New job. A rental firm wants an electric fixed-wing survey drone that takes off and lands vertically. They hire them out for mapping and for watching large sites, about 150 a year. The drones live in vans, get rigged by people with a morning's training, and come down on gravel and stubble, sometimes one corner first at 1 m/s. We're a small plastics and light-metal shop: nobody here lays up composite laminate, and steel moulds won't pay at this volume. Keep our build cost under €6,000 without camera and batteries.

They want 3 hours in the air, on about 480 W in cruise. It has to fly on packs they already own, two in series for 45.6 V. Each pack is 22.8 V, 32 Ah, 3.5 kg and 212 x 66 x 121 mm, and they're swapped by hand between flights. The usual load is a 243 g mapping camera looking straight down, 56 x 70 x 42 mm with a 44 mm lens that sticks out 26 mm. The same place must take payloads up to 2 kg. Ready to fly it should weigh 20 kg with the mapping camera and 23 kg with the full payload. It may never pass 25 kg, which is the legal limit for their crews. The structure has to stand 3.8 g at 23 kg.

Span is 3.5 m. Taken apart, no piece may be longer than 1.6 m, or it won't lie in the van. Two people should rig it in 20 minutes with nothing but hex keys. It works outdoors all year, showers and wet grass included, so water has to stay off the electronics. And when a customer breaks a wing or a leg, they want to swap that section and hire the drone out again the same day.

**Design reasoning**

Positions are in mm: x aft from the nose, z up from the ground.

**1. The packs' energy rules out a multicopter**
- The packs hold 45.6 V × 32 Ah = 1,459 Wh. At 480 W that is 3.04 h, so almost all of it must go into flying on the wing.
- Hovering 23 kg takes 56 N from each of four rotors. A 610 mm disc needs about 500 W for that in theory. I estimate 3.3 kW from the battery in all, so a plain multicopter lasts 26 minutes.
- Tilting the lift rotors for cruise would save a separate drive of 0.75 kg. But their 183 mm pitch at 5,800 rpm runs out at 17.7 m/s, and 0.98 m² of wing stalls near 17 m/s at 23 kg (lift coefficient 1.3).
- So I use four fixed lift rotors and one pusher. The pusher's 254 mm pitch reaches 30 m/s at 7,100 rpm.

**2. Rotors centred on the wing's balance range**
- Two booms, 510 either side of the middle, carry rotors at x 156 and 1,268. Their middle is x 712.
- The mean chord is 287 and starts at x 623. A centre of mass at 25 to 33% of it lies between x 695 and 718, so hover and cruise agree.
- The pusher sits behind the fuselage. Its disc passes about 30 mm from the rear lift discs and reaches 66 mm below the feet. It therefore runs only in the air, and its encoder parks the blades level for landing.

**3. Joints where the van needs them**
- A wing in two halves would be 1,750 long. Three panels give 960 and twice 1,210.
- A boom with its tail would be 1.84 m. A plug-in ring at x 1,438 cuts the boom to 1,407.
- A 25/22 carbon tube joins each outer wing through the boom. At 3.8 g the outer panel lifts 276 N. At the centre wing's end that makes 276 × 0.616 = 170 N·m, or 277 MPa in the tube.
- An 8 mm pin sets incidence. Toggle latches hold the panels, because bolted flanges would cost rigging time.

**4. Formed skins with bought carbon inside**
- Moulded carbon skins would be lighter, but we can't lay them up, and buying them in would strain the €6,000. Polycarbonate formed in hollow tools gives the same shapes: 1.5 thick on the fuselage, 1.1 on the booms, 0.9 on wing and tail.
- Straight bought carbon carries the main loads. The outer spar has 10 × 2 caps on a spruce web. Where the joiner's sleeve ends, 83 N·m over 32 mm puts about 130 MPa in a cap. The centre caps are 10 × 4.
- Ribs and frames are plywood, cut flat. Small, strongly curved pieces are sintered nylon and need no tools.

**5. Booms built for a one-legged landing**
- Two 15 × 1.5 carbon strips stiffen each boom in bending. A 32/29 carbon tube in the centre wing holds the boom in pitch and serves as its cable duct.
- The weak place is the window under the rear motor. I estimate 80 N on one leg, and 80 × 0.44 m = 35 N·m at the window's front edge. A formed doubler, 3.1 thick and 200 long, carries this past the opening.
- A front leg lands harder, as it stands near the centre of mass. Half of 24 kg at 1 m/s is 6 J; with an estimated 20 mm of give that makes 600 N. Ahead of the spar it twists the 32/29 tube with 600 × 0.142 = 85 N·m, or 41 MPa. At the wing's bolts it makes 600 × 0.465 = 279 N·m, about 205 MPa in a centre cap.
- The front leg's yoke holds the boom from below. Six M3 screws go through the boom's sides into bonded plates, and so leave the lower carbon strip whole.

**6. A tail that ties the booms together**
- Two separate tails would leave each boom end free to move alone. Instead, two fins lean in 11° and a stabilizer bridges them.
- A belly fin and two tail legs would be lightest, but their stance is narrow: with full payload the centre of mass would be only 58 mm inside the tipping line. At an estimated height of 250 mm it would tip at about 13° and swing live rotors at the crew. So two front legs are screwed under the booms instead of the fin. Feet 510 out make that 64° sideways, and 131 ahead of the centre of mass 28° forwards. The price is about 0.14 kg.

**7. Packs that slide to balance the payload**
- Swapping the camera for 2 kg at x 270 would pull the centre of mass from x 710 to 677, which is out of range.
- The stops have three positions, 32 apart. Moving 7 kg of packs 64 aft brings it back to x 696.

**8. What each axis needs and gets**
- Lift: 56 N at 70% rotor efficiency takes 715 W, or 1.7 N·m at 4,000 rpm. The motor is rated at 1.7 and peaks at 3.5. That leaves control margin but no continuous margin, and 24 kg takes slightly more than the rating, so the autopilot limits each hover to 60 s, landing included. Whether the motors stay cool enough for that is to be tested. Two 12 × 24 × 6 ball bearings carry the pull.
- Pusher: about 380 W at 5,500 rpm is 0.7 N·m, against 1.9 rated.
- Ailerons need the most of the control surfaces, about 0.5 N·m at 30 m/s. The servo's 1.0 N·m on a 28 mm arm gives 1.4 at the 39.6 mm horn.

**9. Power, cables and water**
- Each lift controller has its own 60 A fuse and the pusher a 70 A one, so one fault doesn't take the others down. The controllers limit themselves to 55 and 66 A.
- Plug pairs sit at the pylons, outer wings, tail rings and fin tops. Two 4 mm hoses join the probe to the airspeed sensor.
- Cooling air enters under a closed tray, which shields the boards from spray. Lips back the hatch seam, a cured bead seals the wing saddle, and a tube drains the belly.

**Making 150 a year**
- Formed and routed polycarbonate: skins, hatch, seam strips, doublers. Fuselage and boom halves have 2° of draft.
- Laser-cut plywood and spruce: most ribs, frames, trays and spar webs. Thick ribs are routed.
- Sawn stock: control surfaces from hollow profile, bevelled spruce strips, aluminium rails.
- Sintered PA12: fairings, tips, legs, horns, servo frames.
- Aluminium: milled wing bearers, turned bushes and tail sockets, laser-cut plates.
- Bought: motors, propellers, controllers, servos, avionics, carbon tube and strip, latches.

**Assembly and service**
1. Bond a side lip into each fuselage half, and frames, rails and end lips into the right one, then close them.
2. Build each wing panel on its lower skin, with its harness and, in the outer ones, the servo, then add the upper skin.
3. Close the booms round their strips, plates and looms, and screw on the front legs. Set the motors on from above and screw them from below, then screw in the controllers under them.
4. Build the fins on their tail cones and the stabilizer between its tips.
5. Bring the loaded trays in through the hatch. Fit pusher and cowl, then plug in and bolt down the centre wing.
6. Slide on joiners, booms and outer wings, plugging as they go. Add fins, lock screws and stabilizer, and close the latches.
7. Strap the packs in between their stops, latch the hatch and fit the propellers.

With plugs and straps undone, two thumb screws free the front stop, and the packs then leave forwards and up.

**Check against the brief**
- 3.5 m span: met, 3,500 mm.
- Pieces under 1.6 m: met, 1,407 mm with the propellers off.
- 45.6 V from their packs: met.
- Camera looking down: met for its place and its 48 mm clear window. A thin receiver aerial hangs from the belly near the edge of the picture, so a clear view is to be tested.
- 2 kg in the same place: balance to be weighed. It is estimated only 1 mm inside the range with the packs at their last stop, so some 60 g too much at the payload's place can pull it out. The deck's screws above limit its height to 58 mm.
- 20 kg ready to fly: missed, about 22 kg estimated. Polycarbonate skins are the cause.
- 23 kg with full payload: missed, about 24 kg. Will the buyer accept both masses, or shall we price bought-in carbon skins against the €6,000?
- 25 kg limit: to be weighed on every build. That estimate leaves about 1 kg.
- 3 hours: missed. Take-off and landing, a minute each, use 111 Wh. The autopilot heads home early enough to keep another 55 Wh for a second landing. That leaves 1,293 Wh, or at most 2.7 h at 480 W: will the buyer accept it? Whether packs at 4% charge still give the 3.3 kW of a landing is to be measured; if not, the reserve must grow.
- 480 W in cruise: to be tested.
- 3.8 g at 23 kg: not shown yet. Hand sums give 277 MPa in the joiner, 130 in an outer cap and, from 325 N·m at the wing's bolts, about 240 in a centre cap. The suppliers' strengths for tube and strip must be set against these, and the whole airframe is to be tested. At the estimated full mass the same load is 3.6 g.
- 1 m/s on one leg: to be tested.
- 20 minutes' rigging with hex keys: to be tested. The pusher's propeller nut needs a spanner, so that propeller stays on in the van.
- Showers and wet grass: to be tested, above all at the lift motors. Rain can drip through the lead slots in their plates onto the controllers' plugs, so the slots need a seal, which isn't in the model yet. The pusher's controller hangs in the inlets' air and must be a sealed type.
- Same-day swaps: met for outer wings, booms and fins with their legs, which unplug, and for the front legs, which come off with six screws each. A bonded belly fin would have meant bench work.
- €6,000: not costed; the parts list must be priced before release. Formed skins, flat-cut frames, sawn profiles and standard carbon sections serve it.

**What release waits for**

The model that follows has polycarbonate skins, whose tools wait for the buyer's answer on mass. Release waits for the seal at the lead slots, the suppliers' strengths, the priced parts list and the tests above. The first tests are the lift motors' heat in a 60 s hover and a landing on one front leg.

design.py (build123d, millimetres) builds the pieces and their assembly, and ends with product, the parts list, where each made piece names the folder of its shop programs. Part 1 of 4:

FILE: design.py
"""Electric VTOL survey aircraft of 3.5 m span: four lift rotors on two booms, a pusher and a bridged twin tail.

x runs aft from the nose, y to starboard, z up from the floor. The left copies of a piece come first.
"""

import math
from functools import cache
from typing import NamedTuple

from build123d import *


# ---- Walls and gaps
POD_WALL, BOOM_WALL, SKIN, PRINT_WALL = 1.5, 1.1, 0.9, 1.5
BOND, POD_BOND, TAIL_BOND = 0.15, 0.12, 0.19  # glue lines: under a skin, round the fuselage's frames, round the tail's plugs
PARTING = 0.09  # a formed shell is trimmed back by half a glue line
SEAM = 1.0  # round the hatch and the fairing
DRAFT = 2  # of fuselage and boom halves at their seam
PLY, THIN_PLY, THICK_PLY, HARD_PLY = 4, 3, 6, 12
SEAM_STRIP, NOSE_LAP, NOSE_STRIP = 20, 12, 0.8  # strips behind the shells' seams: width; reach behind a leading edge and wall there
SHEET, NUT_PLATE = 2, 3  # aluminium fittings: bent ones, and those that carry a thread
LEAD_IN, WASHER = 0.5, 0.8
CLEAR = {2: 2.2, 2.2: 2.6, 2.9: 3.4, 3: 3.4, 4: 4.5, 5: 5.5}  # clearance holes by thread
PILOT, METAL_PILOT = {2.2: 1.7, 2.9: 2.2}, 1.8  # for tapping screws
SINTERED_SEAT = 0.3  # play of a round seat that is bonded in a sintered piece

# ---- Fuselage: x, half width, bottom, top, fullness above and below the widest line
POD = [
    (-6, 0, 200, 200, 2.0, 2.0),
    (5, 28, 168, 236, 2.0, 2.1),
    (22, 44, 152, 260, 2.0, 2.2),
    (50, 60, 141, 287, 2.0, 2.4),
    (94, 76, 134, 318, 2.0, 2.6),
    (160, 91, 129, 342, 2.1, 2.7),
    (230, 100, 126, 352, 2.2, 3.0),
    (295, 104, 124, 355, 2.2, 3.1),
    (385, 105, 121, 349, 2.2, 3.2),
    (475, 105, 119, 339, 2.1, 3.2),
    (560, 105, 117, 332, 2.1, 3.2),
    (700, 104, 114, 328, 2.1, 3.2),
    (800, 100, 112, 317, 2.6, 3.2),
    (900, 90, 112, 293, 2.9, 3.0),
    (958, 77, 115, 279, 2.8, 2.7),
    (1000, 60, 136, 261, 2.3, 2.3),
    (1025, 44, 155, 244, 2.1, 2.1),
    (1040, 28, 172, 228, 2.0, 2.0),
]
WAIST = 0.42  # height of the widest line, as a share of the depth
THRUST_Z, COWL_X = 200, 958
FAIRING = [(-1, 63), (26, 39), (57, 19), (71, 9), (76, 0)]  # seen from above: aft of the leading edge, half width
HATCH_Z, HATCH_FRONT, HATCH_REAR, HATCH_FRONT_LEAN, HATCH_REAR_LEAN = 259, 92, 507, 48, 20
LIP_FROM, LIP_TO, LIP_BELOW, LIP_ABOVE, LIP_WALL = 103, 499, 5.5, 6, 1.0
END_LIPS = {"front": (HATCH_FRONT, -HATCH_FRONT_LEAN, 9), "rear": (HATCH_REAR, HATCH_REAR_LEAN, 5)}  # x, lean, reach below the rim
HATCH_LATCH_X = (146, 435)
POD_CORNER = 5.5  # inside corners of routed openings
FRAME_X = {"front": 316, "battery": 560, "spar": 698, "rear": 871}
FRAME_WIDTH, FRAME_TOP, FRAME_BEAM = 15, 281, 31
TIE_Z, TIE_SLOT = {"battery": 248, "spar": 226}, (12, 4.5)  # for the battery leads
SILL_X, SILL_THICK, SILL_SCREW_Y, SILL_PILOT = 499, 6, 45, 14
FLOOR_Z, FLOOR_HALF, DECK_HEIGHT = 158, 66, 60
RAIL, RAIL_WALL, RAIL_Y, RAIL_FROM, RAIL_TO, RAIL_SCREW_Y = 12, 3, 64, 175, 900, 57
TRAYS = {"nose": (110, 310, (186, 300)), "battery": (314, 634, (330, 375)), "power": (638, 926, (722, 845))}  # ends, screws
DECK_FROM, DECK_TO, DECK_HALF, DECK_POSTS = 118, 283, 52, [(x, y) for x in (138, 273) for y in (-45, 45)]
PITOT_TIP, PITOT_D, PITOT_CORE_D, PITOT_NOSE, STATIC_BACK, STATIC_HOLE = -229, 6, 3, 10, 40, 1
BUSH_FROM, BUSH_TO, BUSH_D, BUSH_SEAT, BUSH_FLOOR, NIPPLE_X, NOSE_BLOCK_TO = -32, 28, 10, 28, 6, 17, 10
LENS_WINDOW_D, CAMERA_X = 50, 270  # the payload sits as near the wing as the packs' way out allows
GLASS, GLASS_Z, BEZEL_D = (52, 1.5), 130, 60
INLET_AT, INLET_D = (800, 45), 20  # cooling air enters at both sides of the belly, under the closed power tray
AERIALS = [(375, 224, 87, 10, 10, 224), (535, 201, 143, 11, 3, 318)]  # x, z, length, root and tip diameter, heading from aft
WHISKERS, WHISKER_TIPS = ((352, 244), (308, -32)), ((322, -108, 108), (310, -36, 45))  # roots: x and z on the left side, x and y on the belly
VENT_AT, VENT_D, VENT_LENGTH = (765, -25), 6, 14
BUTTON_AT, BUTTON_D, BUTTON_DEPTH, AERIAL_THREAD = (262, 200), 12, 14, 9

# ---- Booms: x, half width, bottom, top, corner radius above and below as a share of the half width
BOOM_Y, BOOM_HALF = 510, 30
BOOM = [
    (31, 0, 243, 243, 0.96, 0.96),
    (41, 17, 221, 265, 0.96, 0.92),
    (61, 27, 208, 277, 0.92, 0.82),
    (100, 30, 204, 281, 0.87, 0.73),
    (535, 30, 204, 281, 0.87, 0.73),
    (572, 30, 204, 287, 0.55, 0.73),
    (598, 30, 204, 306, 0.12, 0.73),
    (620, 30, 204, 319, 0.10, 0.73),
    (650, 30, 204, 325, 0.10, 0.73),
    (700, 30, 203, 328, 0.10, 0.73),
    (760, 30, 203, 323, 0.10, 0.73),
    (855, 30, 202, 304, 0.10, 0.73),
    (925, 30, 201, 288, 0.12, 0.73),
    (955, 30, 200, 279, 0.55, 0.73),
    (995, 30, 200, 277, 0.87, 0.73),
    (1325, 30, 200, 277, 0.87, 0.73),
    (1395, 23, 211, 257, 0.99, 0.99),
    (1430, 23, 211, 257, 0.99, 0.99),
]
BOOM_BAYS = [(100, 535, 2), (535, 995, 41), (995, 1325, 2), (1325, 1395, 9), (1395, 1430, 2)]  # from, to, sections
LIFT_AT = ((156, 262), (1268, 258))  # x and z of the motor seats
NOTCH_HALF, ESC_DROP, BOOM_CORNER = 47, 53, 4.5
CHANNEL, CHANNEL_BEND, CHANNEL_TAB = (2 * NOTCH_HALF - BOND, 2 * (BOOM_HALF - BOOM_WALL - BOND), 24), 4, 20
CHEEK_FROM, CHEEK_TO, CHEEK_Z, CHEEK_LEG = 655, 855, 279, 12
CHEEK_SCREWS = [(661, 230), (757, 230)]
LONGERON, LONGERON_ENDS = (15, 1.5), {1: (208, 1216), -1: (212, 1212)}  # upper and lower
DOUBLER_ENDS, DOUBLER_DROP, DOUBLER_WALL = (1165, 1365), 37, 3.1  # round the rear controller's window; its rim below the motor's seat
DOUBLER_CORNER, DOUBLER_SLOT = 6, LONGERON[0] + 2 * BOND
PYLON_FROM, PYLON_TO = BOOM_BAYS[1][:2]
PYLON_DECK_X, CABLE_DROP, PYLON_STRIP = (550, 590, 920, 955), (795, 860), (576, 944)
STUB_Z, STUB_D, STUB_LENGTH, RING_D, RING_WIDTH = 234, 46, 338, 50, 8
SOCKET_LENGTH, SOCKET_BORE, SPIGOT_BORE, SPIGOT_SEAT_D, SPIGOT_SEAT, SPIGOT_REACH, LOCK_HOLE = 37, 39, 35, 40, 32, 38, 4.2
LOCK_LAND, INDEX_PIN, INDEX_INSET = (28, 10), (3, 6), 4  # bore and width of the spigot's tapped land; pins that clock socket and spigot
LEG = [[(0, 1632, 1664, 6), (2, 1626, 1670, 9), (8, 1622, 1674, 10)], [(180, 1588, 1749, 16)], [(199, 1580, 1757, 18), (214, 1556, 1764, 21), (233, 1500, 1772, 26)]]  # z, nose, tail, thickness
LEG_ROOM = [[(20, 1623, 1670, 7.5), (226, 1584, 1745, 15)]]
LEG_SPLAY, LEG_JOINT, LEG_TENON = 4, 210, [[(209, 1588, 1734, 13.8), (218, 1588, 1734, 13.8)]]  # a piece of its own, bonded under the tail cone
FRONT_LEG = [[(0, 548, 582, 7), (2, 543, 588, 10), (7, 541, 594, 12)], [(172, 534, 602, 24)], [(186, 533, 603, 27), (197, 531, 605, 33), (206, 529, 607, 42)]]
FRONT_LEG_ROOM = [[(20, 545, 585, 8.6), (210, 537, 592, 22)]]
YOKE_FROM, YOKE_TO, YOKE_TOP, YOKE_WALL = 526, 610, 247, 3  # the front leg's grip round the boom
FRONT_LEG_PITCH, FRONT_LEG_SCREWS = 25, [(543, 239), (568, 239), (593, 239)]


class Foil(NamedTuple):
    """A wing section. Each side is a crest (place and height as shares of the chord) that runs out in a straight wedge of that slope."""
    upper: tuple
    lower: tuple
    wedge: float
    flap: float  # chord of the control surface


class Panel(NamedTuple):
    """A flying surface: x aft from its root's leading edge, y along the span, z toward the hinged skin."""
    foil: Foil
    root: float
    tip: float
    sweep: float
    span: float
    spar: float  # share of the chord
    web: float  # the spar's thickness
    cap: float  # of the carbon strips on the web's edges


# ---- Wing and tail
SPAN, WING_X, WING_Z, INCIDENCE, ROOT_CHORD, TIP_CAP = 3500, 600, 300, 2.5, 325, 14
NOSE_RADIUS = 0.016  # the least, as a share of the chord
WING_FOIL = Foil((0.33, 0.098, 0.2), (0.17, 0.029, 0.025), 70, 55)
TAIL_FOIL = Foil((0.33, 0.057, 0.11), (0.33, 0.057, 0.11), 55, 38)
CENTRE = Panel(WING_FOIL, ROOT_CHORD, ROOT_CHORD, 0, BOOM_Y - BOOM_HALF, 0.33, 10, 4)
OUTER = Panel(WING_FOIL, ROOT_CHORD, 198, 78, SPAN / 2 - BOOM_Y - BOOM_HALF, 0.33, 10, 2)
FIN_X, FIN_ROOT, FIN_CANT, TAIL_CHORD = 1590, 30, 11, 178
FIN = Panel(TAIL_FOIL, 197, TAIL_CHORD, 105, 200, 0.13, 4, 0)
CORNER_RISE, CORNER_R, PLUG = 15, 22, 15  # the stabilizer's down-curved end; how far mouldings reach into the skins
CANT = math.radians(FIN_CANT)
STAB_Z = STUB_Z + (FIN_ROOT + FIN.span + CORNER_RISE) * math.cos(CANT) + CORNER_R * (1 - math.sin(CANT))
STAB = Panel(TAIL_FOIL, TAIL_CHORD, TAIL_CHORD, 0, BOOM_Y - (FIN_ROOT + FIN.span + CORNER_RISE) * math.sin(CANT) - CORNER_R * math.cos(CANT), 0.13, 4, 1)
JOINER_AT, JOINER_D, JOINER_REACH, JOINER_END_GAP = (85, 10), 25, 300, 0.5
SLEEVE_D, SLEEVE_BORE, FILLER = 27.4, 25.4, 10
PIN_AT, PIN_D, PIN_LENGTH, PIN_BUSH_D = (238, 7), 8, 110, 10
TORQUE_AT, TORQUE_D, TORQUE_BORE = (131, 11.7), 32, 29
CABLE_WAY_AT, CABLE_WAY, LEAD_WAY_AT, LEAD_WAY_D = (135, 11), (38, 24), (210, 7), 11
WING_BOLT_Y, MOUNT_RIB, BLOCK_FROM = 45, 24, 63
BEARER, BEARER_Z, BEARER_SCREW_Y, BEARER_SCREW_DROP, BEARER_THREAD = (12, 120, 24), {"spar": 284.8, "rear": 283.8}, (-54, -34, 34, 54), 18, 14
WING_BUSH_D, WING_FLANGE, WING_WINDOW_X, WING_WINDOW = 10, (18, 2), 155, (80, 60)
OUTER_RIB_Y, CENTRE_RIB_Y, NOSE_RIB_Y, STAB_RIB_Y = (200, 400, 1136), (160, 260, 360), 70, (70, 200)
AILERON_RIB_Y, SERVO_RIB_Y = (575, 980), (748, 828)
STRINGER, STRINGER_SHARE, STRINGER_SLOPE = (4, 8), 0.53, 0.11
AILERON_FROM, AILERON_TO, AILERON_HORN = 410, 1130, 772
ELEVATOR_HORN, RUDDER_FROM, RUDDER_HORN = 220, 24, 104
WING_LATCH_S, TAIL_LATCH_S = 55, 54
DOWEL_S, DOWEL_D, DOWEL_LENGTH, TAIL_WAY_S, TAIL_WAY = (40, 116), 4, 24, 88, (34, 9)
STAB_PLATE_X, STAB_PLATE = 62, (44, 30, 1)

# ---- Control linkages
HINGE_GAP, HINGE_BEVEL, END_GAP, TAPE_WIDTH, TAPE, REAR_SPAR = 1.5, 28, 2.5, 16, 0.3, 6
SERVO_CASE, SERVO_CASE_AT, SERVO_LUGS, LUG = (30, 32, 10), (-7, 20), 37, 1.6  # a 10 mm wing servo
COVER, COVER_AT, COVER_SHEET, COVER_SCREWS = 50, (-7, 15), 1, 42
AILERON_THROW, TAIL_THROW, ARM_THROW = [-22, 28], [-25, 25], [-50, 50]
ARM, ARM_THICK, HORN_SCREW_X, HORN_SCREW_Y, HORN_BOSS = 28, 2.5, 18, 5, 5
CLEVIS_LENGTH, CLEVIS_WIDTH, CLEVIS_SEAT, SHORT_LINK, LONG_LINK = 19, 7, 11, 57, 77
WING_COVER, TAIL_COVER = 6.2, 10.6
BLISTER, BLISTER_END = (34, 15, 23), -17
LATCH_SHEET = 0.8
LATCH_SCREWS, LATCH_BASE, LATCH_KEEPER, LATCH_BAR = 7, 14, 11, 6  # screw pitch; base and keeper from the seam; the loop's bar ahead of the keeper's screws

# ---- Drives
LIFT_STATOR, PUSH_STATOR = (80, 14), (72, 15)
MOTOR_HEIGHT, MOTOR_BASE, MOTOR_SHAFT, BEARING, BEARING_Z = 30, 7, 12, (24, 6), (2.5, 19)  # bearings 6901
LIFT_BOLTS, PUSH_BOLTS, HUB_BOLTS, MOUNT_BOLTS = 36, 44, 20, 100  # bolt circles
LIFT_SEAT, LIFT_HUB, PUSH_SEAT, PUSH_HUB, HUB_D, CLAMP, MOUNT = 36, 11, 83, 15, 32, 3, 5
STACK_Z, LEAD_R, PUSH_END, TEE_NUT = 16.5, 33, 114, (5.5, 5.5)
LIFT_PITCH, PUSH_PITCH = 183, 254
LIFT_BLADE = [(12, 20, 9), (35, 27, 6), (65, 45, 5), (100, 54, 4.5), (150, 50, 3.8), (200, 41, 3), (250, 30, 2.2), (285, 20, 1.6), (305, 10, 1.2)]  # radius, chord, thickness
PUSH_BLADE = [(12, 20, 12), (35, 25, 9), (65, 36, 7), (100, 43, 6), (140, 42, 5), (180, 36, 4), (220, 27, 3), (248, 19, 2), (266, 12, 1.4)]
LIFT_ANGLES, PUSH_ANGLE = (41, 10, -20, 17), 43.5  # left front, left rear, right front, right rear; from upright
ESC_CASE, ESC_SINK, ESC_SCREWS, ESC_FRAME_WIDTH = (72, 33, 17), (100, 36, 2), (84, 26), 43
ESC_SOCKET_X, ESC_SOCKET_Z, ESC_SIGNAL_X = 30, 9, 10  # supply and phases on a step at each end, throttle and encoder on top
COWL_SCREWS = [(y, THRUST_Z + z) for y in (-58, 58) for z in (-24, 24)]

# ---- Equipment: size, then x and y of its middle
BATTERY, BATTERY_X, STRAP_X, STRAP = (212, 66, 121), 510, (455, 525), (25, 1.5)
BATTERY_SOCKET_X, PAD = -88, 3
STOP_X = BATTERY_X + BATTERY[0] / 2 + PAD
FRONT_STOP_X = 2 * BATTERY_X - STOP_X
STOP_SCREW_X, THUMB_SCREW_X = STOP_X + RAIL_Y - RAIL_SCREW_Y, FRONT_STOP_X - RAIL_Y + RAIL_SCREW_Y
TRIM = (0, 32, 64)  # packs and both stops move aft by so much to balance a heavier camera
STOP_HOLES = [x + shift for x in (THUMB_SCREW_X, STOP_SCREW_X) for shift in TRIM]
CAMERA, LENS = (56, 70, 42), (44, 26)
AUTOPILOT, AUTOPILOT_AT = (84, 44, 20), (236, 0)
GNSS, GNSS_AT = (50, 50, 18), (151, 0)
RECEIVER, RECEIVER_AT = (22, 46, 12), (210, 0)
RADIO, RADIO_AT = (32, 56, 14), (176, 0)
AIRSPEED, AIRSPEED_AT = (22, 30, 14), (126, 0)
PUSH_ESC, PUSH_ESC_AT = (50, 84, 22), (888, 0)  # it hangs under the power tray, in the cooling air
POWER_BOARD, POWER_BOARD_AT = (108, 100), (762, 0)
SERVO_BOARD, SERVO_BOARD_AT = (100, 100), (872, 0)
AUTOPILOT_SOCKETS = {"pulses": (34, 0, 12), "power": (22, 0, 6), "pilot": (8, -11, 4), "button": (8, 11, 3), "radio": (-6, -11, 5), "trigger": (-20, -11, 2), "airspeed": (-20, 11, 4), "gnss": (-34, 0, 4)}  # x, y, pins
SOCKETS = {"gnss": (18, 0, 4), "pilot": (0, -12, 4), "radio": (0, -18, 5), "airspeed": (0, 3, 4), "trigger": (14, -26, 2), "camera": (14, 26, 3)}
BARB, BARB_Y = 7, 5
BOARD, BOARD_INSET, BOARD_SPACER = 1.6, 4, 10
VOLTS, HOVER_AMPS, PUSH_AMPS, AVIONICS_AMPS = 45.6, 73, 66, 3
BATTERY_PADS, BATTERY_PAD_HOLE = ((-43, 20), (-43, -20)), 6.2
BRANCHES, BRANCH_PITCH = ("V_FRONT_L", "V_REAR_L", "V_PUSHER", "V_REAR_R", "V_FRONT_R"), 20
FUSE_X = 12.4
CHANNELS = ("REAR", "FRONT", "RUDDER", "ELEVATOR", "AILERON")
PULSES = [*(f"{c}_L" for c in CHANNELS), "GND", "PUSHER", *(f"{c}_R" for c in CHANNELS)]

# ---- Frames of the main groups
FLOOR_TOP = FLOOR_Z + THIN_PLY
DECK_Z = FLOOR_TOP + DECK_HEIGHT
RING_X = BOOM[-1][0]
STUB_X = RING_X + RING_WIDTH
WING = Pos(WING_X, 0, WING_Z) * Rot(0, INCIDENCE, 0)
RIGHT_WING = WING * Pos(0, BOOM_Y + BOOM_HALF, 0)
LEFT_STUB = Pos(STUB_X, -BOOM_Y, STUB_Z)
FIN_ON_STUB = Pos(FIN_X - STUB_X, 0, 0) * Rot(90 - FIN_CANT, 0, 0) * Pos(0, FIN_ROOT, 0)
LEFT_FIN = LEFT_STUB * FIN_ON_STUB
TAILPLANE = Pos(FIN_X + FIN.sweep, 0, STAB_Z)
THRUST = Pos(COWL_X, 0, THRUST_Z) * Rot(0, 90, 0)
ACROSS = Location(Plane.YZ)  # stands a flat piece across the aircraft
ALONG = Location(Plane.XZ)  # stands it along the aircraft, its thickness toward -y
FLIP = Rot(180, 0, 0)
ON_BASE = (Align.CENTER, Align.CENTER, Align.MIN)
HANGING = (Align.CENTER, Align.CENTER, Align.MAX)


# ======== Lofted bodies

def blend(rows, at, stretch=lambda d: d):
    """The sizes between rows, on curves that pass through them and never overshoot."""
    us = [stretch(r[0] - rows[0][0]) for r in rows]
    u = stretch(max(at - rows[0][0], 0))
    rates = [[(q - p) / (ub - ua) for p, q in zip(a[1:], b[1:])] for a, b, ua, ub in zip(rows, rows[1:], us, us[1:])]
    slopes = [rates[0], *([2 * p * q / (p + q) if p * q > 0 else 0 for p, q in zip(a, b)] for a, b in zip(rates, rates[1:])), rates[-1]]
    k = min(sum(v <= u for v in us), len(rows) - 1) - 1
    h = us[k + 1] - us[k]
    t = (u - us[k]) / h
    return [(1 + 2 * t) * (1 - t) ** 2 * a + t * (1 - t) ** 2 * h * p + t * t * (3 - 2 * t) * b + t * t * (t - 1) * h * q
            for a, b, p, q in zip(rows[k][1:], rows[k + 1][1:], slopes[k], slopes[k + 1])]


def gauge(rows, x, wall):
    """Half width, bottom, top and the two shape figures of a round-nosed body at x, a wall inside its skin."""
    near = [(blend(rows, x + wall * math.sin(t), math.sqrt), wall * math.cos(t)) for t in map(math.radians, range(-84, 85, 6))]
    return (min(r[0] - d for r, d in near), max(r[1] + d for r, d in near), min(r[2] - d for r, d in near), *blend(rows, x, math.sqrt)[3:])


def pod_section(x, wall=0.0):
    """The fuselage's section at x, drawn flat: across and up."""
    half, bottom, top, above, below = gauge(POD, x, wall)
    waist, draft, step, points = bottom + WAIST * (top - bottom), math.tan(math.radians(DRAFT)), 10, []
    for t in map(math.radians, range(-90, 91, step)):
        full, high = (above, top - waist) if t > 0 else (below, waist - bottom)
        r = (abs(math.cos(t)) ** full + abs(math.sin(t)) ** full) ** (-1 / full)
        points.append(Vector(half * r * math.cos(t), waist + (high - draft * half * r * math.cos(t)) * r * math.sin(t)))
    side = Edge.make_spline(points, [Vector(s, draft) * half * math.radians(step) for s in (1, -1)], parameters=list(range(len(points))), scale=False)
    return Face(Wire([side, side.mirror(Plane.YZ)]))


@cache
def pod(wall=0.0):
    """The fuselage from nose to cowl as one solid, or the room a wall inside it."""
    start, end, count = POD[0][0] + wall + 0.2, POD[-1][0] + bool(wall), 60
    stations = [start + (end - start) * (1 - math.cos(math.pi * (k + 0.5) / (count + 3))) / (1 - math.cos(math.pi * (count + 0.5) / (count + 3))) for k in range(count + 1)]
    return Solid.make_loft([Pos(x, 0, 0) * ACROSS * pod_section(x, wall).outer_wire() for x in stations])


def boom_section(x, wall=0.0):
    """A boom's section at x, drawn flat: a rectangle with round corners, and draft from its seam."""
    half, bottom, top, above, below = gauge(BOOM, x, wall)
    outside, draft = gauge(BOOM, x, 0)[0], math.radians(DRAFT)
    upper, lower = (min(max(share * outside - (outside - half), 0.5 * share * half), 0.495 * (top - bottom)) for share in (above, below))
    sunk = lambda r: r / math.cos(draft) + (half - r) * math.tan(draft)
    corners = [(half - lower, bottom + sunk(lower), lower, (DRAFT - 90, -45, 0)), (half - upper, top - sunk(upper), upper, (0, 45, 90 - DRAFT))]
    a, b = (Edge.make_three_point_arc(*(Vector(y, z) + Vector(r, 0).rotate(Axis.Z, turn) for turn in turns)) for y, z, r, turns in corners)
    side = [Edge.make_line((0, bottom), a @ 0), a, Edge.make_line(a @ 1, b @ 0), b, Edge.make_line(b @ 1, (0, top))]
    return Face(Wire(side + [e.mirror(Plane.YZ) for e in side[::-1]]))


@cache
def boom(wall=0.0):
    """A boom with its pylon as one solid, or the room a wall inside it."""
    start = BOOM[0][0] + wall + 0.1
    bays = [[start + (BOOM_BAYS[0][0] - start) * (k * k + k) / 110 for k in range(11)]]
    bays += [[a + (b - a) * k / (count - 1) for k in range(count)] for a, b, count in BOOM_BAYS]
    lofts = [Solid.make_loft([Pos(x, 0, 0) * ACROSS * boom_section(x, wall).outer_wire() for x in bay], ruled=len(bay) == 2) for bay in bays]
    return joined(lofts, Axis.X)


def joined(lofts, axis):
    """Lofts that follow each other along an axis, sewn into one solid."""
    ends = [lofts[0].faces().sort_by(axis)[0], lofts[-1].faces().sort_by(axis)[-1]]
    return Solid(Shell(ends + [f for part in lofts for f in part.faces() if f.bounding_box().size.dot(axis.direction) > 1])).fix()


def edge_and_chord(panel, y):
    return panel.sweep * y / panel.span, panel.root + (panel.tip - panel.root) * y / panel.span


def trailing_sweep(panel):
    return math.atan2(panel.sweep + panel.tip - panel.root, panel.span)


def foil_side(panel, y, side, wall, nose=0.0):
    """One side of a panel's section, from the leading edge aft, a wall inside the skin; nose draws the leading edge forward."""
    edge, chord = edge_and_chord(panel, y)
    place, height, slope = panel.foil.upper if side > 0 else panel.foil.lower
    crest, high, slope, wedge = place * chord, height * chord, slope * math.cos(trailing_sweep(panel)), chord - panel.foil.wedge
    foot, run = SKIN + slope * panel.foil.wedge, wedge - crest
    front = Edge.make_bezier((-nose, 0), (-nose, 0.52 * high), (min(0.4 * crest, 0.4 * high ** 2 / (NOSE_RADIUS * chord)), high), (crest, high))
    back = Edge.make_bezier((crest, high), (crest + 0.35 * run, high), (wedge - 0.3 * run, foot + 0.3 * run * slope), (wedge, foot))
    spots = [(front, k / 10) for k in range(10)] + [(back, k / 8) for k in range(9)]
    points = [e @ t + (e % t).rotate(Axis.Z, -90) * wall for e, t in ((e, t ** 2 if e is front else t) for e, t in spots)]
    points = [Vector(edge + p.X, side * p.Y) for p in points]
    steps = [place * t ** 2 if e is front else place + (0.72 - place) * t for e, t in spots]
    ways = [Vector(0, side) * front.length / place, Vector(1, -side * slope).normalized() * back.length / (0.72 - place)]
    tail = [(edge + chord - max(wall, (wall * math.hypot(1, slope) - SKIN) / slope), 0)] if wall else [(edge + chord, side * SKIN)]
    return [Edge.make_spline(points, ways, parameters=steps, scale=False), Edge.make_line(points[-1], tail[0])]


def foil(panel, y, wall=0.0, nose=0.0):
    """A panel's section at y, drawn flat: aft and up."""
    upper, lower = foil_side(panel, y, 1, wall, nose), foil_side(panel, y, -1, wall, nose)
    a, b = upper[-1] @ 1, lower[-1] @ 1
    return facing_up(Face(Wire(upper + ([Edge.make_line(a, b)] if (a - b).length > 0.01 else []) + lower[::-1])))


def facing_up(face):
    return face if face.normal_at().Z > 0 else -face


@cache
def wing(panel, start, end, wall=0.0):
    """A panel between two stations as one solid, or the room a wall inside it."""
    return Solid.make_loft([Pos(0, y, 0) * ALONG * foil(panel, y, wall).outer_wire() for y in (start, end)], ruled=True)


def height(panel, x, y, side, wall=0.0):
    """z of a panel's upper or lower skin."""
    return next(p.Y for e in foil_side(panel, y, side, wall) for p in e.find_intersection_points(Axis((x, 0, 0), (0, side, 0))))


def streamline(nose, tail, thick, edge=1.6):
    """A symmetric section with a round nose and a blunt trailing edge."""
    shares = [(k / 8) ** 2 for k in range(9)]
    side = [(nose + s * (tail - nose), 1.3 * (thick - edge / 3) * math.sqrt(s) * (1 - s) + s * edge / 2) for s in shares]
    points = [Vector(x, h) for x, h in side[:0:-1]] + [Vector(x, -h) for x, h in side]
    return Wire([Edge.make_spline(points, parameters=list(range(len(points)))), Edge.make_line(points[-1], points[0])])


def strut(bays, splay=0.0):
    """A leg that stands on the floor: a loft for each of foot, shank and root fillet."""
    lean = math.tan(math.radians(splay))
    bays = [[*before[-1:], *rows] for before, rows in zip([[], *bays], bays)]
    return joined([Solid.make_loft([Pos(0, (z - STUB_Z) * lean, z) * streamline(*sizes) for z, *sizes in rows], ruled=len(rows) == 2) for rows in bays], Axis.Z)


def slab(x0=-3000, x1=3000, y0=-3000, y1=3000, z0=-3000, z1=3000):
    return Solid.make_box(x1 - x0, y1 - y0, z1 - z0, Plane((x0, y0, z0)))


def band(x0=-3000, x1=3000, y0=-3000, y1=3000, radius=0):
    face = Face(Wire.make_polygon([(x0, y0), (x1, y0), (x1, y1), (x0, y1)]))
    return face.fillet_2d(radius, face.vertices()) if radius else face


def plate(sketch, thickness):
    with BuildPart() as part:
        extrude(sketch, thickness, dir=(0, 0, 1))
    return part.part


def mirrored(piece):
    with BuildPart() as part:
        mirror(piece, about=Plane.XZ)
    return part.part


def bores(holes):
    """Drills through a skin: each hole is a place on the skin and a diameter."""
    return [place * Solid.make_cylinder(d / 2, 2 * hole_depth(d), Plane((0, 0, -hole_depth(d)))) for place, d in holes]


def hole_depth(d):
    return 3 + d / 8


# ======== Places on the skins

def seat(body, start, toward, along):
    """Where a line from outside meets a body: z out of its skin, x as near to along as the skin allows."""
    point, normal = min(body.find_intersection_points(Axis(start, toward)), key=lambda hit: (hit[0] - Vector(start)).length)
    normal = -normal if normal.dot(Vector(toward)) > 0 else normal
    return Location(Plane(point, Vector(along) - normal * normal.dot(Vector(along)), normal))


def point(place, *at):
    return (place * Pos(*at)).position if at else place.position


def way(place, *direction):
    return point(place, *direction) - place.position


def opposite(place, own="y"):
    """The same place on the aircraft's other side, for a piece that is mirrored, or symmetric, across its own x, y or z."""
    at, x, z = (Vector(v.X, -v.Y, v.Z) for v in (place.position, way(place, 1, 0, 0), way(place, 0, 0, 1)))
    return Location(Plane(at, -x if own == "x" else x, -z if own == "z" else z))


def both(*places, own="y"):
    """Places on one side and their opposites, the left ones first."""
    others = [opposite(p, own) for p in places]
    return [*places, *others] if places[0].position.Y < 0 else [*others, *places]


def centred(places, thickness):
    """Flat pieces with their middle planes at these places."""
    return [p * Pos(0, 0, -thickness / 2) for p in places]


def hooked(latch, body, toward):
    """The seat of a latch's keeper on the body across the seam, with its hook against the loop's bar."""
    bar, reach = point(latch, LATCH_BASE + LATCH_KEEPER - LATCH_BAR, 0, 2.2), LATCH_BASE + LATCH_KEEPER
    for _ in range(3):
        keeper = seat(body, point(latch, reach, 0, 0) - Vector(toward) * 30, toward, way(latch, 1, 0, 0))
        reach += point(keeper.inverse(), *bar).X + LATCH_BAR - 0.8 * way(latch, 0, 0, 1).cross(way(keeper, 0, 0, 1)).length
    return keeper


def latch_screws(latch):
    return [latch * Pos(s * LATCH_SCREWS / 2, 0, 0) for s in (-1, 1)]


def keeper_screws(keeper):
    return latch_screws(keeper * Rot(0, 0, 90))


@cache
def hatch_latches():
    """Latch and keeper seats on the right side."""
    latches = [seat(pod(), (x, 200, HATCH_Z - LATCH_BASE + 1), (0, -1, 0), (0, 0, 1)) for x in HATCH_LATCH_X]
    return [(latch, hooked(latch, pod(), (0, -1, 0))) for latch in latches]


@cache
def wing_latches():
    """Latch and keeper seats at the right pylon: from the centre wing, then from the outer wing."""
    pylon = Pos(0, BOOM_Y, 0) * boom()
    inner = WING * seat(wing(CENTRE, 0, CENTRE.span), (WING_LATCH_S, CENTRE.span - LATCH_BASE, 90), (0, 0, -1), (0, 1, 0))
    outer = RIGHT_WING * seat(wing(OUTER, 0, OUTER.span), (WING_LATCH_S, LATCH_BASE, 90), (0, 0, -1), (0, -1, 0))
    return [(latch, hooked(latch, pylon, (0, 0, -1))) for latch in (inner, outer)]


@cache
def tail_latch():
    """Latch and keeper seats on the left fin."""
    latch = LEFT_FIN * seat(wing(FIN, 0, FIN.span), (FIN.sweep + TAIL_LATCH_S, FIN.span - LATCH_BASE, 50), (0, 0, -1), (0, 1, 0))
    corner = LEFT_FIN * Pos(FIN.sweep, FIN.span, 0) * wing(STAB, 0, CORNER_RISE)
    return latch, hooked(latch, corner, way(LEFT_FIN, 0, 0, -1))


@cache
def pod_seats():
    """Seats of what passes through the fuselage's skin."""
    side = lambda x, z, s=-1: seat(pod(), (x, 200 * s, z), (0, -s, 0), (1, 0, 0))
    belly = lambda x, y: seat(pod(), (x, y, 0), (0, 0, 1), (1, 0, 0))
    return {"aerials": [side(x, z) for x, z, *_ in AERIALS], "whiskers": [side(*WHISKERS[0]), belly(*WHISKERS[1])], "vent": belly(*VENT_AT), "inlet": belly(*INLET_AT),
            "button": side(*BUTTON_AT, 1), "sill": belly(SILL_X, SILL_SCREW_Y)}


def on_keel(x):
    """A place on the belly's seam, with z straight down."""
    return Pos(x, 0, gauge(POD, x, 0)[1]) * FLIP


def wing_bolts():
    """Where the four wing bushes stand on the bearers, the front pair first."""
    return [Pos(FRAME_X[frame] - BEARER[0] / 2, s * WING_BOLT_Y, z) for frame, z in BEARER_Z.items() for s in (-1, 1)]


class Control(NamedTuple):
    """A control surface and its servo on a panel. Its frame lies in the chord plane at the horn: y along the hinge, x aft."""
    panel: Panel
    horn: float  # stations on the panel
    start: float
    end: float
    link: float
    cover: float  # the servo cover's face, from the chord plane

    @property
    def frame(self):
        sweep = trailing_sweep(self.panel)
        return Pos(sum(edge_and_chord(self.panel, self.horn)) - self.panel.foil.flap / math.cos(sweep), self.horn, 0) * Rot(0, 0, -math.degrees(sweep))

    def along(self, station):
        return (station - self.horn) / math.cos(trailing_sweep(self.panel))

    @property
    def ends(self):
        return self.along(self.start), self.along(self.end)

    @property
    def servo(self):
        """The servo's output, in the control's frame: its cover lies flush in the skin."""
        return Pos(-self.link, 0, SERVO_DEPTH - self.cover)


SERVO_DEPTH = COVER_SHEET + 0.5 + SERVO_CASE[2] / 2
AILERON = Control(OUTER, AILERON_HORN, AILERON_FROM, AILERON_TO, SHORT_LINK, WING_COVER)
ELEVATOR = Control(STAB, ELEVATOR_HORN, 1, STAB.span - 1, LONG_LINK, TAIL_COVER)
RUDDER = Control(FIN, RUDDER_HORN, RUDDER_FROM, FIN.span - 3, SHORT_LINK, TAIL_COVER)


def wedge_z(section, x, side, wall=0.0):
    """z of a skin near the trailing edge, x aft of the hinge."""
    slope = (section.upper if side > 0 else section.lower)[2]
    return side * (SKIN + slope * (section.flap - x) - wall * math.hypot(1, slope))


def on_wedge(section, x, side=1):
    """A place on that skin, with x along it."""
    return Pos(x, 0, wedge_z(section, x, side)) * Rot(0, side * math.degrees(math.atan((section.upper if side > 0 else section.lower)[2])), 0)


# ======== Fuselage skin

def hatch_outline(gap=0.0):
    """The hatch seen from the side, or its opening a gap larger."""
    front, rear, rise = math.radians(HATCH_FRONT_LEAN), math.radians(HATCH_REAR_LEAN), 110
    x0, x1 = HATCH_FRONT - gap / math.cos(front), HATCH_REAR + gap / math.cos(rear)
    corners = [(x + z * math.tan(lean), HATCH_Z + z) for x, lean, z in ((x0, -front, -gap), (x1, rear, -gap), (x1, rear, rise), (x0, -front, rise))]
    with BuildSketch() as outline:
        Polygon(*corners, align=None)
        if gap:
            fillet(outline.vertices().group_by(Axis.Y)[0], POD_CORNER)
    return outline.face()


def saddle_outline():
    """The opening that the centre wing drops into, seen from the side."""
    under = [point(WING, s, 0, height(CENTRE, s, 0, -1) - 0.6) for s in (8, 16, 30, 55, 100, 150, 200, 255, 300)]
    front, rear, top = WING_X - SEAM, WING_X + ROOT_CHORD + 4, 360
    heel = (front, WING_Z - 2.5), (rear, point(WING, ROOT_CHORD + 4, 0, -1.6).Z)
    with BuildSketch() as outline:
        with BuildLine():
            Spline(heel[0], *((p.X, p.Z) for p in under), heel[1])
            Polyline(heel[1], (rear, top), (front, top), heel[0])
        make_face()
        fillet(outline.vertices().sort_by(Axis.Y)[:2], POD_CORNER)
    return facing_up(outline.face())


def pod_openings():
    return [hatch_outline(SEAM), saddle_outline()]


def pod_holes(side):
    seats = pod_seats()
    holes = [(p if side > 0 else opposite(p), CLEAR[2.2]) for latch, _ in hatch_latches() for p in latch_screws(latch)]
    holes += [(Pos(POD[0][0] + 1, 0, THRUST_Z) * Rot(0, -90, 0), BUSH_D + 0.4), (on_keel(CAMERA_X), LENS_WINDOW_D)]
    holes += [(seats[name] if side > 0 else opposite(seats[name]), d) for name, d in (("inlet", INLET_D), ("sill", CLEAR[2.9]))]
    if side > 0:
        return holes + [(seats["button"], BUTTON_D + 0.3)]
    return holes + [(p, 6.5) for p in seats["aerials"]] + [(p, 5) for p in seats["whiskers"]] + [(seats["vent"], VENT_D + 0.1)]


def fuselage_half(side):
    with BuildPart() as half:
        add(pod())
        add(pod(POD_WALL), mode=Mode.SUBTRACT)
        add(slab(-100, COWL_X - PARTING, *sorted((side * PARTING, side * 200))), mode=Mode.INTERSECT)
        for opening in pod_openings():
            extrude(ALONG * opening, 200, both=True, mode=Mode.SUBTRACT)
        add(bores(pod_holes(side)), mode=Mode.SUBTRACT)
    return half.part


def make_fuselage_left():
    return fuselage_half(-1)


def make_fuselage_right():
    return fuselage_half(1)


def hatch_holes():
    return [(p, CLEAR[2.2]) for _, keeper in hatch_latches() for p in both(*keeper_screws(keeper))]


def make_hatch():
    with BuildPart() as hatch:
        add(pod())
        add(pod(POD_WALL), mode=Mode.SUBTRACT)
        extrude(ALONG * hatch_outline(), 200, both=True, mode=Mode.INTERSECT)
        add(bores(hatch_holes()), mode=Mode.SUBTRACT)
    return hatch.part


def lip(place, box):
    with BuildPart() as strip:
        add(place.inverse() * pod(POD_WALL + BOND))
        add(box, mode=Mode.INTERSECT)
        add(place.inverse() * pod(POD_WALL + BOND + LIP_WALL), mode=Mode.SUBTRACT)
    return strip.part


def hatch_seam(end):
    """At the foot of the hatch's front or rear seam, with z up the seam."""
    x, lean, _ = END_LIPS[end]
    return Pos(x, 0, HATCH_Z) * Rot(0, lean, 0)


def end_lip(end):
    return lip(hatch_seam(end), slab(-LIP_ABOVE, LIP_ABOVE, z0=-END_LIPS[end][2]))


def make_hatch_lip_front():
    return end_lip("front")


def make_hatch_lip_rear():
    return end_lip("rear")


@cache
def make_hatch_lip_right():
    """Strips bonded behind the whole rim locate the hatch and back its seam against rain"""
    return lip(Pos(), slab(LIP_FROM, LIP_TO, 0, z0=HATCH_Z - LIP_BELOW, z1=HATCH_Z + LIP_ABOVE))


def make_hatch_lip_left():
    return mirrored(make_hatch_lip_right())


def make_chin_strip():
    """Laps the belly's seam from the nose block to the camera's window"""
    return lip(Pos(), slab(0, CAMERA_X - BEZEL_D / 2 - 1, -SEAM_STRIP / 2, SEAM_STRIP / 2, z1=FLOOR_Z))


def make_keel_strip():
    """Laps it from there to the firewall"""
    return lip(Pos(), slab(CAMERA_X + BEZEL_D / 2 + 1, COWL_X - THICK_PLY - 1, -SEAM_STRIP / 2, SEAM_STRIP / 2, z1=THRUST_Z))


def make_window_bezel():
    """Bonded into the belly; it holds the glass under the lens"""
    with BuildPart() as bezel:
        with Locations((CAMERA_X, 0, GLASS_Z + GLASS[1])):
            Cylinder(BEZEL_D / 2, 8, align=HANGING)
            CounterBoreHole(GLASS[0] / 2 - 2, (GLASS[0] + SINTERED_SEAT) / 2, GLASS[1])
        add(pod(POD_WALL + BOND), mode=Mode.INTERSECT)
    return bezel.part


def make_window_glass():
    with BuildPart() as glass:
        Cylinder(GLASS[0] / 2, GLASS[1], align=ON_BASE)
    return glass.part


def make_saddle_seal():
    """A bead of sealant on the saddle's rim, cured against the waxed wing"""
    with BuildPart() as bead:
        with BuildSketch(Plane.XZ):
            add(saddle_outline())
            add(Pos(WING_X, WING_Z) * Rot(0, 0, -INCIDENCE) * foil(CENTRE, 0), mode=Mode.SUBTRACT)
            nose, tail = (WING_X - 0.6, WING_Z - 1), point(WING, ROOT_CHORD + 0.1, 0, -0.5)
            Polygon(nose, (tail.X, tail.Z), (tail.X, 400), (nose[0], 400), align=None, mode=Mode.SUBTRACT)
        extrude(amount=200, both=True)
        add(pod(), mode=Mode.INTERSECT)
        add(pod(POD_WALL + BOND + LIP_WALL), mode=Mode.SUBTRACT)
    return bead.part


def make_wing_fairing():
    """Carries the fuselage's back over the wing's leading edge."""
    with BuildPart() as fairing:
        with BuildSketch(Plane.XZ):
            add(band(WING_X - 0.6, WING_X + FAIRING[-1][0] + 5, WING_Z + 4, 400))
            add(Pos(WING_X - 0.07, WING_Z + 0.1) * Rot(0, 0, -INCIDENCE) * foil(CENTRE, 0), mode=Mode.SUBTRACT)
        extrude(amount=150, both=True)
        with BuildSketch(Plane((WING_X, 0, WING_Z))):
            with BuildLine():
                rim = Spline(*FAIRING, *((x, -y) for x, y in FAIRING[-2::-1]))
                Line(rim @ 1, rim @ 0)
            make_face()
        extrude(amount=60, both=True, mode=Mode.INTERSECT)
        add(pod(), mode=Mode.INTERSECT)
    return fairing.part


def make_cowl():
    """Covers the pusher motor; cooling air leaves round the shaft and through the screwdriver holes."""
    with BuildPart() as cowl:
        add(pod())
        add(slab(COWL_X), mode=Mode.INTERSECT)
        add(pod(PRINT_WALL) & slab(COWL_X + 3), mode=Mode.SUBTRACT)
        with BuildSketch(Plane.YZ.offset(COWL_X)):
            add(pod_section(COWL_X, 8))
            with Locations(*[(1.15 * y, z) for y, z in COWL_SCREWS]):
                SlotOverall(30, 12, mode=Mode.SUBTRACT)
            with Locations(*COWL_SCREWS):
                Circle(CLEAR[2.9] / 2)
        extrude(amount=3, mode=Mode.SUBTRACT)
        with BuildSketch(Plane.YZ.offset(COWL_X + 3)):
            with Locations(*COWL_SCREWS):
                Circle(4.5)
        extrude(amount=80, mode=Mode.SUBTRACT)
    return cowl.part


# ======== Boom skin

def pylon_ways(joiner):
    """Where joiner, cables, aileron lead and incidence pin pass the pylon, seen from the side."""
    with BuildSketch() as ways:
        for at, diameter in ((JOINER_AT, joiner), (LEAD_WAY_AT, LEAD_WAY_D), (PIN_AT, PIN_D + 0.2)):
            with Locations(at):
                Circle(diameter / 2)
        with Locations(CABLE_WAY_AT):
            RectangleRounded(*CABLE_WAY, 11)
    return [Pos(WING_X, WING_Z) * Rot(0, 0, -INCIDENCE) * face for face in ways.faces().sort_by(Axis.X)]


def cheek_screws():
    """Two screws through a boom's right side, which locate the cheek behind it."""
    return [Pos(x, BOOM_HALF, z) * Rot(-90, 0, 0) for x, z in CHEEK_SCREWS]


def front_leg_screws():
    """Three screws through a boom's right side, which hold the front leg."""
    return [Pos(x, BOOM_HALF, z) * Rot(-90, 0, 0) for x, z in FRONT_LEG_SCREWS]


def index_seats():
    """Under a boom and its tail cone: the pins that clock socket and spigot."""
    return [Pos(x, 0, STUB_Z - STUB_D / 2) * FLIP for x in (RING_X - SOCKET_LENGTH + INDEX_INSET, STUB_X + SPIGOT_SEAT - INDEX_INSET)]


def boom_openings():
    notches = [band(x - NOTCH_HALF, x + NOTCH_HALF, z, z + 36, BOOM_CORNER) for x, z in LIFT_AT]
    windows = [band(x - NOTCH_HALF - PLY - BOOM_CORNER, x + NOTCH_HALF + PLY + BOOM_CORNER, z - ESC_DROP - 22, z - ESC_DROP, BOOM_CORNER) for x, z in LIFT_AT]
    return notches + windows + pylon_ways(SLEEVE_BORE)[:2]


def boom_holes(side):
    keeper = Pos(0, -BOOM_Y, 0) * wing_latches()[1][1]
    holes = [(p, CLEAR[2.2] + 0.4) for p in keeper_screws(keeper)] + [(p, CLEAR[2.2]) for p in cheek_screws()] + [(p, CLEAR[3]) for p in front_leg_screws()] + [(index_seats()[0], INDEX_PIN[0] + 0.1)]
    holes += [(WING * Pos(x, BOOM_HALF, z) * Rot(-90, 0, 0), d) for (x, z), d in ((PIN_AT, PIN_D + 0.2), (LEAD_WAY_AT, LEAD_WAY_D))]
    return [(p if side > 0 else opposite(p), d) for p, d in holes]


@cache
def make_boom_half_right():
    with BuildPart() as half:
        add(boom())
        add(boom(BOOM_WALL), mode=Mode.SUBTRACT)
        add(slab(x1=RING_X - PARTING, y0=PARTING), mode=Mode.INTERSECT)
        extrude([ALONG * opening for opening in boom_openings()], 50, both=True, mode=Mode.SUBTRACT)
        add(bores(boom_holes(1)), mode=Mode.SUBTRACT)
    return half.part


@cache
def make_boom_half_left():
    return mirrored(make_boom_half_right())


# ======== Skins of wing and tail

def control_openings(control, side, open_end=False):
    """Seen square to the panel: the bay of a control surface, and on the servo's side its window."""
    start, end = control.ends
    bay = control.frame * band(-HINGE_GAP / 2, control.panel.foil.flap + 8, start - END_GAP, end + (40 if open_end else END_GAP), 2.1)
    return [bay] + ([servo_window(control)] if side < 0 else [])


def servo_window(control):
    half = COVER / 2 + 0.3
    return control.frame * Pos(COVER_AT[0] - control.link, COVER_AT[1]) * band(-half, half, -half, half, 3.3)


class Skin(NamedTuple):
    """One skin of a panel between two stations, with its routed openings and drilled holes."""
    panel: Panel
    start: float
    end: float
    side: int
    openings: list
    holes: list


def centre_skin(side):
    body = wing(CENTRE, -CENTRE.span, CENTRE.span)
    bolts = [WING.inverse() * p for p in wing_bolts()]
    holes = [(Pos(seat(body, point(p, 0, 0, 100 * side), way(p, 0, 0, -side), (1, 0, 0)).position) * Rot(0, -INCIDENCE + 180 * (side < 0), 0), (WING_FLANGE[0] if side > 0 else WING_BUSH_D) + 0.5) for p in bolts]
    if side > 0:
        return Skin(CENTRE, -CENTRE.span, CENTRE.span, 1, [], holes + [(WING.inverse() * p, CLEAR[2.2]) for p in both(*latch_screws(wing_latches()[0][0]))])
    length, width = WING_WINDOW
    return Skin(CENTRE, -CENTRE.span, CENTRE.span, -1, [Pos(WING_WINDOW_X, 0) * band(-length / 2, length / 2, -width / 2, width / 2, 12)], holes)


def outer_skin(side):
    holes = [(RIGHT_WING.inverse() * p, CLEAR[2.2]) for p in latch_screws(wing_latches()[1][0])] if side > 0 else []
    return Skin(OUTER, 0, OUTER.span - TIP_CAP, side, control_openings(AILERON, side), holes)


def fin_skin(side):
    holes = [(LEFT_FIN.inverse() * p, CLEAR[2.2]) for p in latch_screws(tail_latch()[0])] if side > 0 else []
    return Skin(FIN, 0, FIN.span, side, control_openings(RUDDER, side, open_end=True), holes)

def stabilizer_skin(side):
    bay = band(TAIL_CHORD - TAIL_FOIL.flap - HINGE_GAP / 2, TAIL_CHORD + 8, -STAB.span - 8, STAB.span + 8, 2.1)
    windows = [servo_window(ELEVATOR), facing_up(servo_window(ELEVATOR).mirror(Plane.XZ))] if side < 0 else []
    return Skin(STAB, -STAB.span, STAB.span, side, [bay] + windows, [])


def formed(skin):
    with BuildPart() as part:
        add(wing(skin.panel, skin.start + PARTING, skin.end - PARTING))
        add(slab(z0=PARTING) if skin.side > 0 else slab(z1=-PARTING), mode=Mode.INTERSECT)
        add(wing(skin.panel, skin.start - 1, skin.end + 1, SKIN), mode=Mode.SUBTRACT)
        for opening in skin.openings:
            extrude(opening, 50, both=True, mode=Mode.SUBTRACT)
        for bore in bores(skin.holes):
            add(bore, mode=Mode.SUBTRACT)
    return part.part


def make_centre_skin_upper():
    return formed(centre_skin(1))


def make_centre_skin_lower():
    return formed(centre_skin(-1))


def make_wing_skin_upper_right():
    return formed(outer_skin(1))


def make_wing_skin_lower_right():
    return formed(outer_skin(-1))


def make_wing_tip_left():
    return mirrored(make_wing_tip_right())


def make_wing_skin_upper_left():
    return mirrored(make_wing_skin_upper_right())


def make_wing_skin_lower_left():
    return mirrored(make_wing_skin_lower_right())


def make_fin_skin_outer_left():
    return formed(fin_skin(1))


def make_fin_skin_inner_left():
    return formed(fin_skin(-1))


def make_fin_skin_outer_right():
    return mirrored(make_fin_skin_outer_left())


def make_fin_skin_inner_right():
    return mirrored(make_fin_skin_inner_left())


def make_stabilizer_skin_upper():
    return formed(stabilizer_skin(1))


def make_stabilizer_skin_lower():
    return formed(stabilizer_skin(-1))


def nose_place(panel):
    """Behind a panel's leading edge: y along it, z forward."""
    return Rot(0, 0, -math.degrees(math.atan2(panel.sweep, panel.span))) * Pos(NOSE_LAP, 0, 0) * Rot(0, -90, 0)


def nose_strip(panel):
    """Laps the seam of the leading edge from inside, and lines the two skins up"""
    (start, end), own = SPARS[panel], nose_place(panel).inverse()
    with BuildPart() as strip:
        add(own * wing(panel, start - 2, end + 2, SKIN + BOND))
        add(slab(y0=start + 1, y1=end, z0=0), mode=Mode.INTERSECT)
        add(own * wing(panel, start - 3, end + 3, SKIN + BOND + NOSE_STRIP), mode=Mode.SUBTRACT)
    return strip.part


def make_centre_nose_strip():
    return nose_strip(CENTRE)


@cache
def make_wing_nose_strip_right():
    return nose_strip(OUTER)


def make_wing_nose_strip_left():
    return mirrored(make_wing_nose_strip_right())


@cache
def make_wing_tip_right():
    """Closes the panel; its end face is undercut toward the lower skin."""
    joint = OUTER.span - TIP_CAP
    edge, chord = edge_and_chord(OUTER, joint)
    with BuildPart() as tip:
        add(wing(OUTER, joint, OUTER.span))
        add(wing(OUTER, joint - PLUG, joint, SKIN + BOND) & slab(x1=edge + chord - 20))
        add(wing(OUTER, joint - PLUG - 1, joint + 5, SKIN + BOND + 1) & slab(edge + 8, edge + chord - 55), mode=Mode.SUBTRACT)
        with BuildSketch(Plane.YZ):
            Polygon((OUTER.span - 7, -8), (OUTER.span + 1, -8), (OUTER.span + 1, 20), align=None)
        extrude(amount=ROOT_CHORD, mode=Mode.SUBTRACT)
    return tip.part


@cache
def make_tail_cone_left():
    """The boom's end, with the roots of fin and leg; the origin is on the boom's axis behind the ring."""
    radius, floor = STUB_D / 2, Pos(-STUB_X, 0, -STUB_Z)
    root = Solid.make_loft([Pos(0, y, 0) * ALONG * foil(FIN, y, nose=nose).outer_wire() for y, nose in ((0, 0), (-4, 3), (-8, 12), (1 - FIN_ROOT, 12))], ruled=True)
    spigot = wing(FIN, -1, PLUG, SKIN + TAIL_BOND) & slab(x1=FIN.root - 30)
    with BuildPart() as cone:
        with BuildSketch():
            with BuildLine():
                Polyline((STUB_LENGTH, 2), (STUB_LENGTH, 0), (0, 0), (0, radius), (150, radius))
                Spline((150, radius), (250, 0.72 * radius), (STUB_LENGTH, 2), tangents=((1, 0), (1, -0.22)))
            make_face()
        revolve(axis=Axis.X)
        add([floor * strut(LEG, LEG_SPLAY), FIN_ON_STUB * root, FIN_ON_STUB * spigot])
        with BuildSketch():
            with BuildLine():
                seat_r, inside = (SPIGOT_SEAT_D + SINTERED_SEAT) / 2, radius - PRINT_WALL
                Polyline((290, 8), (290, 0), (0, 0), (0, seat_r), (SPIGOT_SEAT, seat_r), (SPIGOT_SEAT + 4, inside), (150, inside))
                Spline((150, inside), (250, 0.72 * radius - 2), (290, 8), tangents=((1, 0), (1, -0.18)))
            make_face()
        revolve(axis=Axis.X, mode=Mode.SUBTRACT)
        add(floor * strut(LEG_ROOM, LEG_SPLAY), mode=Mode.SUBTRACT)
        add(FIN_ON_STUB * (wing(FIN, 6 - FIN_ROOT, PLUG + 1, SKIN + BOND + 1.3) & slab(24, 140)), mode=Mode.SUBTRACT)
        add(bores([(floor * index_seats()[1], INDEX_PIN[0] + SINTERED_SEAT)]), mode=Mode.SUBTRACT)
        split(bisect_by=Plane.XY.offset(LEG_JOINT - STUB_Z))
    return cone.part


def make_tail_cone_right():
    return mirrored(make_tail_cone_left())


@cache
def make_tail_leg_left():
    with BuildPart() as leg:
        add(strut(LEG, LEG_SPLAY))
        split(bisect_by=Plane.XY.offset(LEG_JOINT), keep=Keep.BOTTOM)
        add(strut(LEG_TENON, LEG_SPLAY))
        add(strut(LEG_ROOM, LEG_SPLAY) & slab(z1=LEG_JOINT - 2), mode=Mode.SUBTRACT)
        with BuildSketch(Plane(leg.faces().sort_by(Axis.Z)[-1].center())):
            SlotOverall(60, 7)
        extrude(amount=-14, mode=Mode.SUBTRACT)
    return leg.part


def make_tail_leg_right():
    return mirrored(make_tail_leg_left())


@cache
def make_front_leg():
    """Its yoke holds a boom from below and is screwed to plates behind both sides; rain that gets in leaves through the foot."""
    half, bottom, _, _, corner = gauge(BOOM, PYLON_FROM, 0)
    outside = half + YOKE_WALL
    with BuildPart() as leg:
        add(strut(FRONT_LEG))
        with BuildSketch(Plane.YZ.offset(YOKE_FROM)):
            add(band(-outside, outside, bottom - YOKE_WALL, 300, corner * half + YOKE_WALL))
            add(band(y0=YOKE_TOP), mode=Mode.SUBTRACT)
        extrude(amount=YOKE_TO - YOKE_FROM)
        with BuildSketch(Plane.YZ.offset(YOKE_FROM - 1)):
            add(Pos(0, -0.1) * boom_section(PYLON_FROM))
        extrude(amount=YOKE_TO - YOKE_FROM + 2, mode=Mode.SUBTRACT)
        add(strut(FRONT_LEG_ROOM), mode=Mode.SUBTRACT)
        with Locations((560, 0, 0)):
            Cylinder(1.5, 60, mode=Mode.SUBTRACT)
        with Locations(*front_leg_screws()):
            Cylinder(CLEAR[3] / 2, 200, mode=Mode.SUBTRACT)
    return leg.part


@cache
def make_front_leg_plate():
    """Bonded behind a boom's side; it carries the threads for a front leg"""
    with BuildSketch() as backing:
        RectangleRounded(2 * FRONT_LEG_PITCH + 10, 9, 2)
        with GridLocations(FRONT_LEG_PITCH, 0, 3, 1):
            Circle(1.5, mode=Mode.SUBTRACT)
    return plate(backing.sketch, NUT_PLATE)


def dowel_seats():
    """Two upright dowels through the seam between the left fin and the stabilizer."""
    return [Pos(point(LEFT_FIN, FIN.sweep + s, FIN.span - PLY / 2, 0)) * Pos(0, 0, 4) for s in DOWEL_S]


def tail_way():
    """The cable way through that seam, from the leading edge."""
    return Pos(TAIL_WAY_S, 0) * band(-TAIL_WAY[0] / 2, TAIL_WAY[0] / 2, -TAIL_WAY[1] / 2, TAIL_WAY[1] / 2, 3)


@cache
def make_stabilizer_tip_left():
    """The stabilizer's down-curved end, in the stabilizer's frame."""
    hinge = TAIL_CHORD - TAIL_FOIL.flap - HINGE_GAP / 2
    end, bend = Pos(0, -STAB.span, 0) * ALONG, Axis((0, -STAB.span, -CORNER_R), (1, 0, 0))
    foot = TAILPLANE.inverse() * LEFT_FIN * Pos(FIN.sweep, FIN.span, 0) * ALONG
    outside, room = foil(STAB, 0) & band(x1=hinge), foil(STAB, 0, SKIN + BOND + 1.2) & band(8, hinge - 2)
    with BuildPart() as tip:
        revolve(end * outside.face(), bend, 90 - FIN_CANT)
        extrude((end * outside.face()).rotate(bend, 90 - FIN_CANT), CORNER_RISE, dir=way(foot, 0, 0, 1))
        extrude(end * (foil(STAB, 0, SKIN + TAIL_BOND) & band(x1=hinge - 0.5)).face(), PLUG, dir=(0, 1, 0))
        revolve(end * room.face(), bend, 90 - FIN_CANT, mode=Mode.SUBTRACT)
        extrude(end * room.face(), PLUG, dir=(0, 1, 0), mode=Mode.SUBTRACT)
        extrude(foot * tail_way(), CORNER_RISE + 1, dir=way(foot, 0, 0, -1), mode=Mode.SUBTRACT)
        with Locations(*[TAILPLANE.inverse() * p for p in dowel_seats()]):
            Cylinder((DOWEL_D + SINTERED_SEAT) / 2, DOWEL_LENGTH, mode=Mode.SUBTRACT)
        with Locations(*[TAILPLANE.inverse() * p * Pos(0, 0, 1) for p in keeper_screws(tail_latch()[1])]):
            Cylinder(PILOT[2.2] / 2, 8, align=HANGING, mode=Mode.SUBTRACT)
    return tip.part


def make_stabilizer_tip_right():
    return mirrored(make_stabilizer_tip_left())


def make_aerial_pad():
    """The seat for an optional aerial on the stabilizer."""
    with BuildSketch() as pad:
        RectangleRounded(*STAB_PLATE[:2], 6)
    return plate(pad.sketch, STAB_PLATE[2])


# ======== Control surfaces

def flap_section(section):
    """Outline and hollow of a control surface's profile: x aft of the hinge, and z."""
    outlines = []
    for wall, tail in ((0, section.flap), (SKIN, section.flap - 7)):
        nose = HINGE_GAP / 2 + 1.8 * wall
        heel = nose + (wedge_z(section, nose, 1, wall) - wedge_z(section, nose, -1, wall)) * math.tan(math.radians(HINGE_BEVEL))
        outlines.append([(x, wedge_z(section, x, side, wall)) for x, side in ((nose, 1), (heel, -1), (tail, -1), (tail, 1))])
    return outlines


def horn_screws(section):
    return [on_wedge(section, HORN_SCREW_X) * Pos(0, s * HORN_SCREW_Y, 0) for s in (-1, 1)]


def flap(control, mitre=0.0):
    (start, end), (outline, hollow) = control.ends, flap_section(control.panel.foil)
    with BuildPart() as surface:
        with BuildSketch(Plane.XZ.offset(-start)):
            Polygon(*outline, align=None)
            Polygon(*hollow, align=None, mode=Mode.SUBTRACT)
        extrude(amount=start - end - 30)
        split(bisect_by=Plane((0, end, 0), z_dir=(math.sin(mitre), -math.cos(mitre), 0)))
        with Locations(*horn_screws(control.panel.foil)):
            Cylinder(CLEAR[2.2] / 2, 30, mode=Mode.SUBTRACT)
            with Locations((0, 0, -2 * SKIN)):
                Cylinder(HORN_BOSS / 2 + 0.2, 15, align=HANGING, mode=Mode.SUBTRACT)
    return surface.part


def make_aileron_right():
    return flap(AILERON)


def make_aileron_left():
    return mirrored(make_aileron_right())


def make_elevator_right():
    return flap(ELEVATOR)


def make_elevator_left():
    return mirrored(make_elevator_right())


def make_rudder_left():
    return flap(RUDDER, trailing_sweep(FIN))


def make_rudder_right():
    return mirrored(make_rudder_left())


def hinge_strip(control):
    """Aramid tape across the hinge gap."""
    start, end = control.ends
    with BuildSketch() as strip:
        Rectangle(TAPE_WIDTH, round(end - start) - 10)
    return plate(strip.sketch, TAPE)
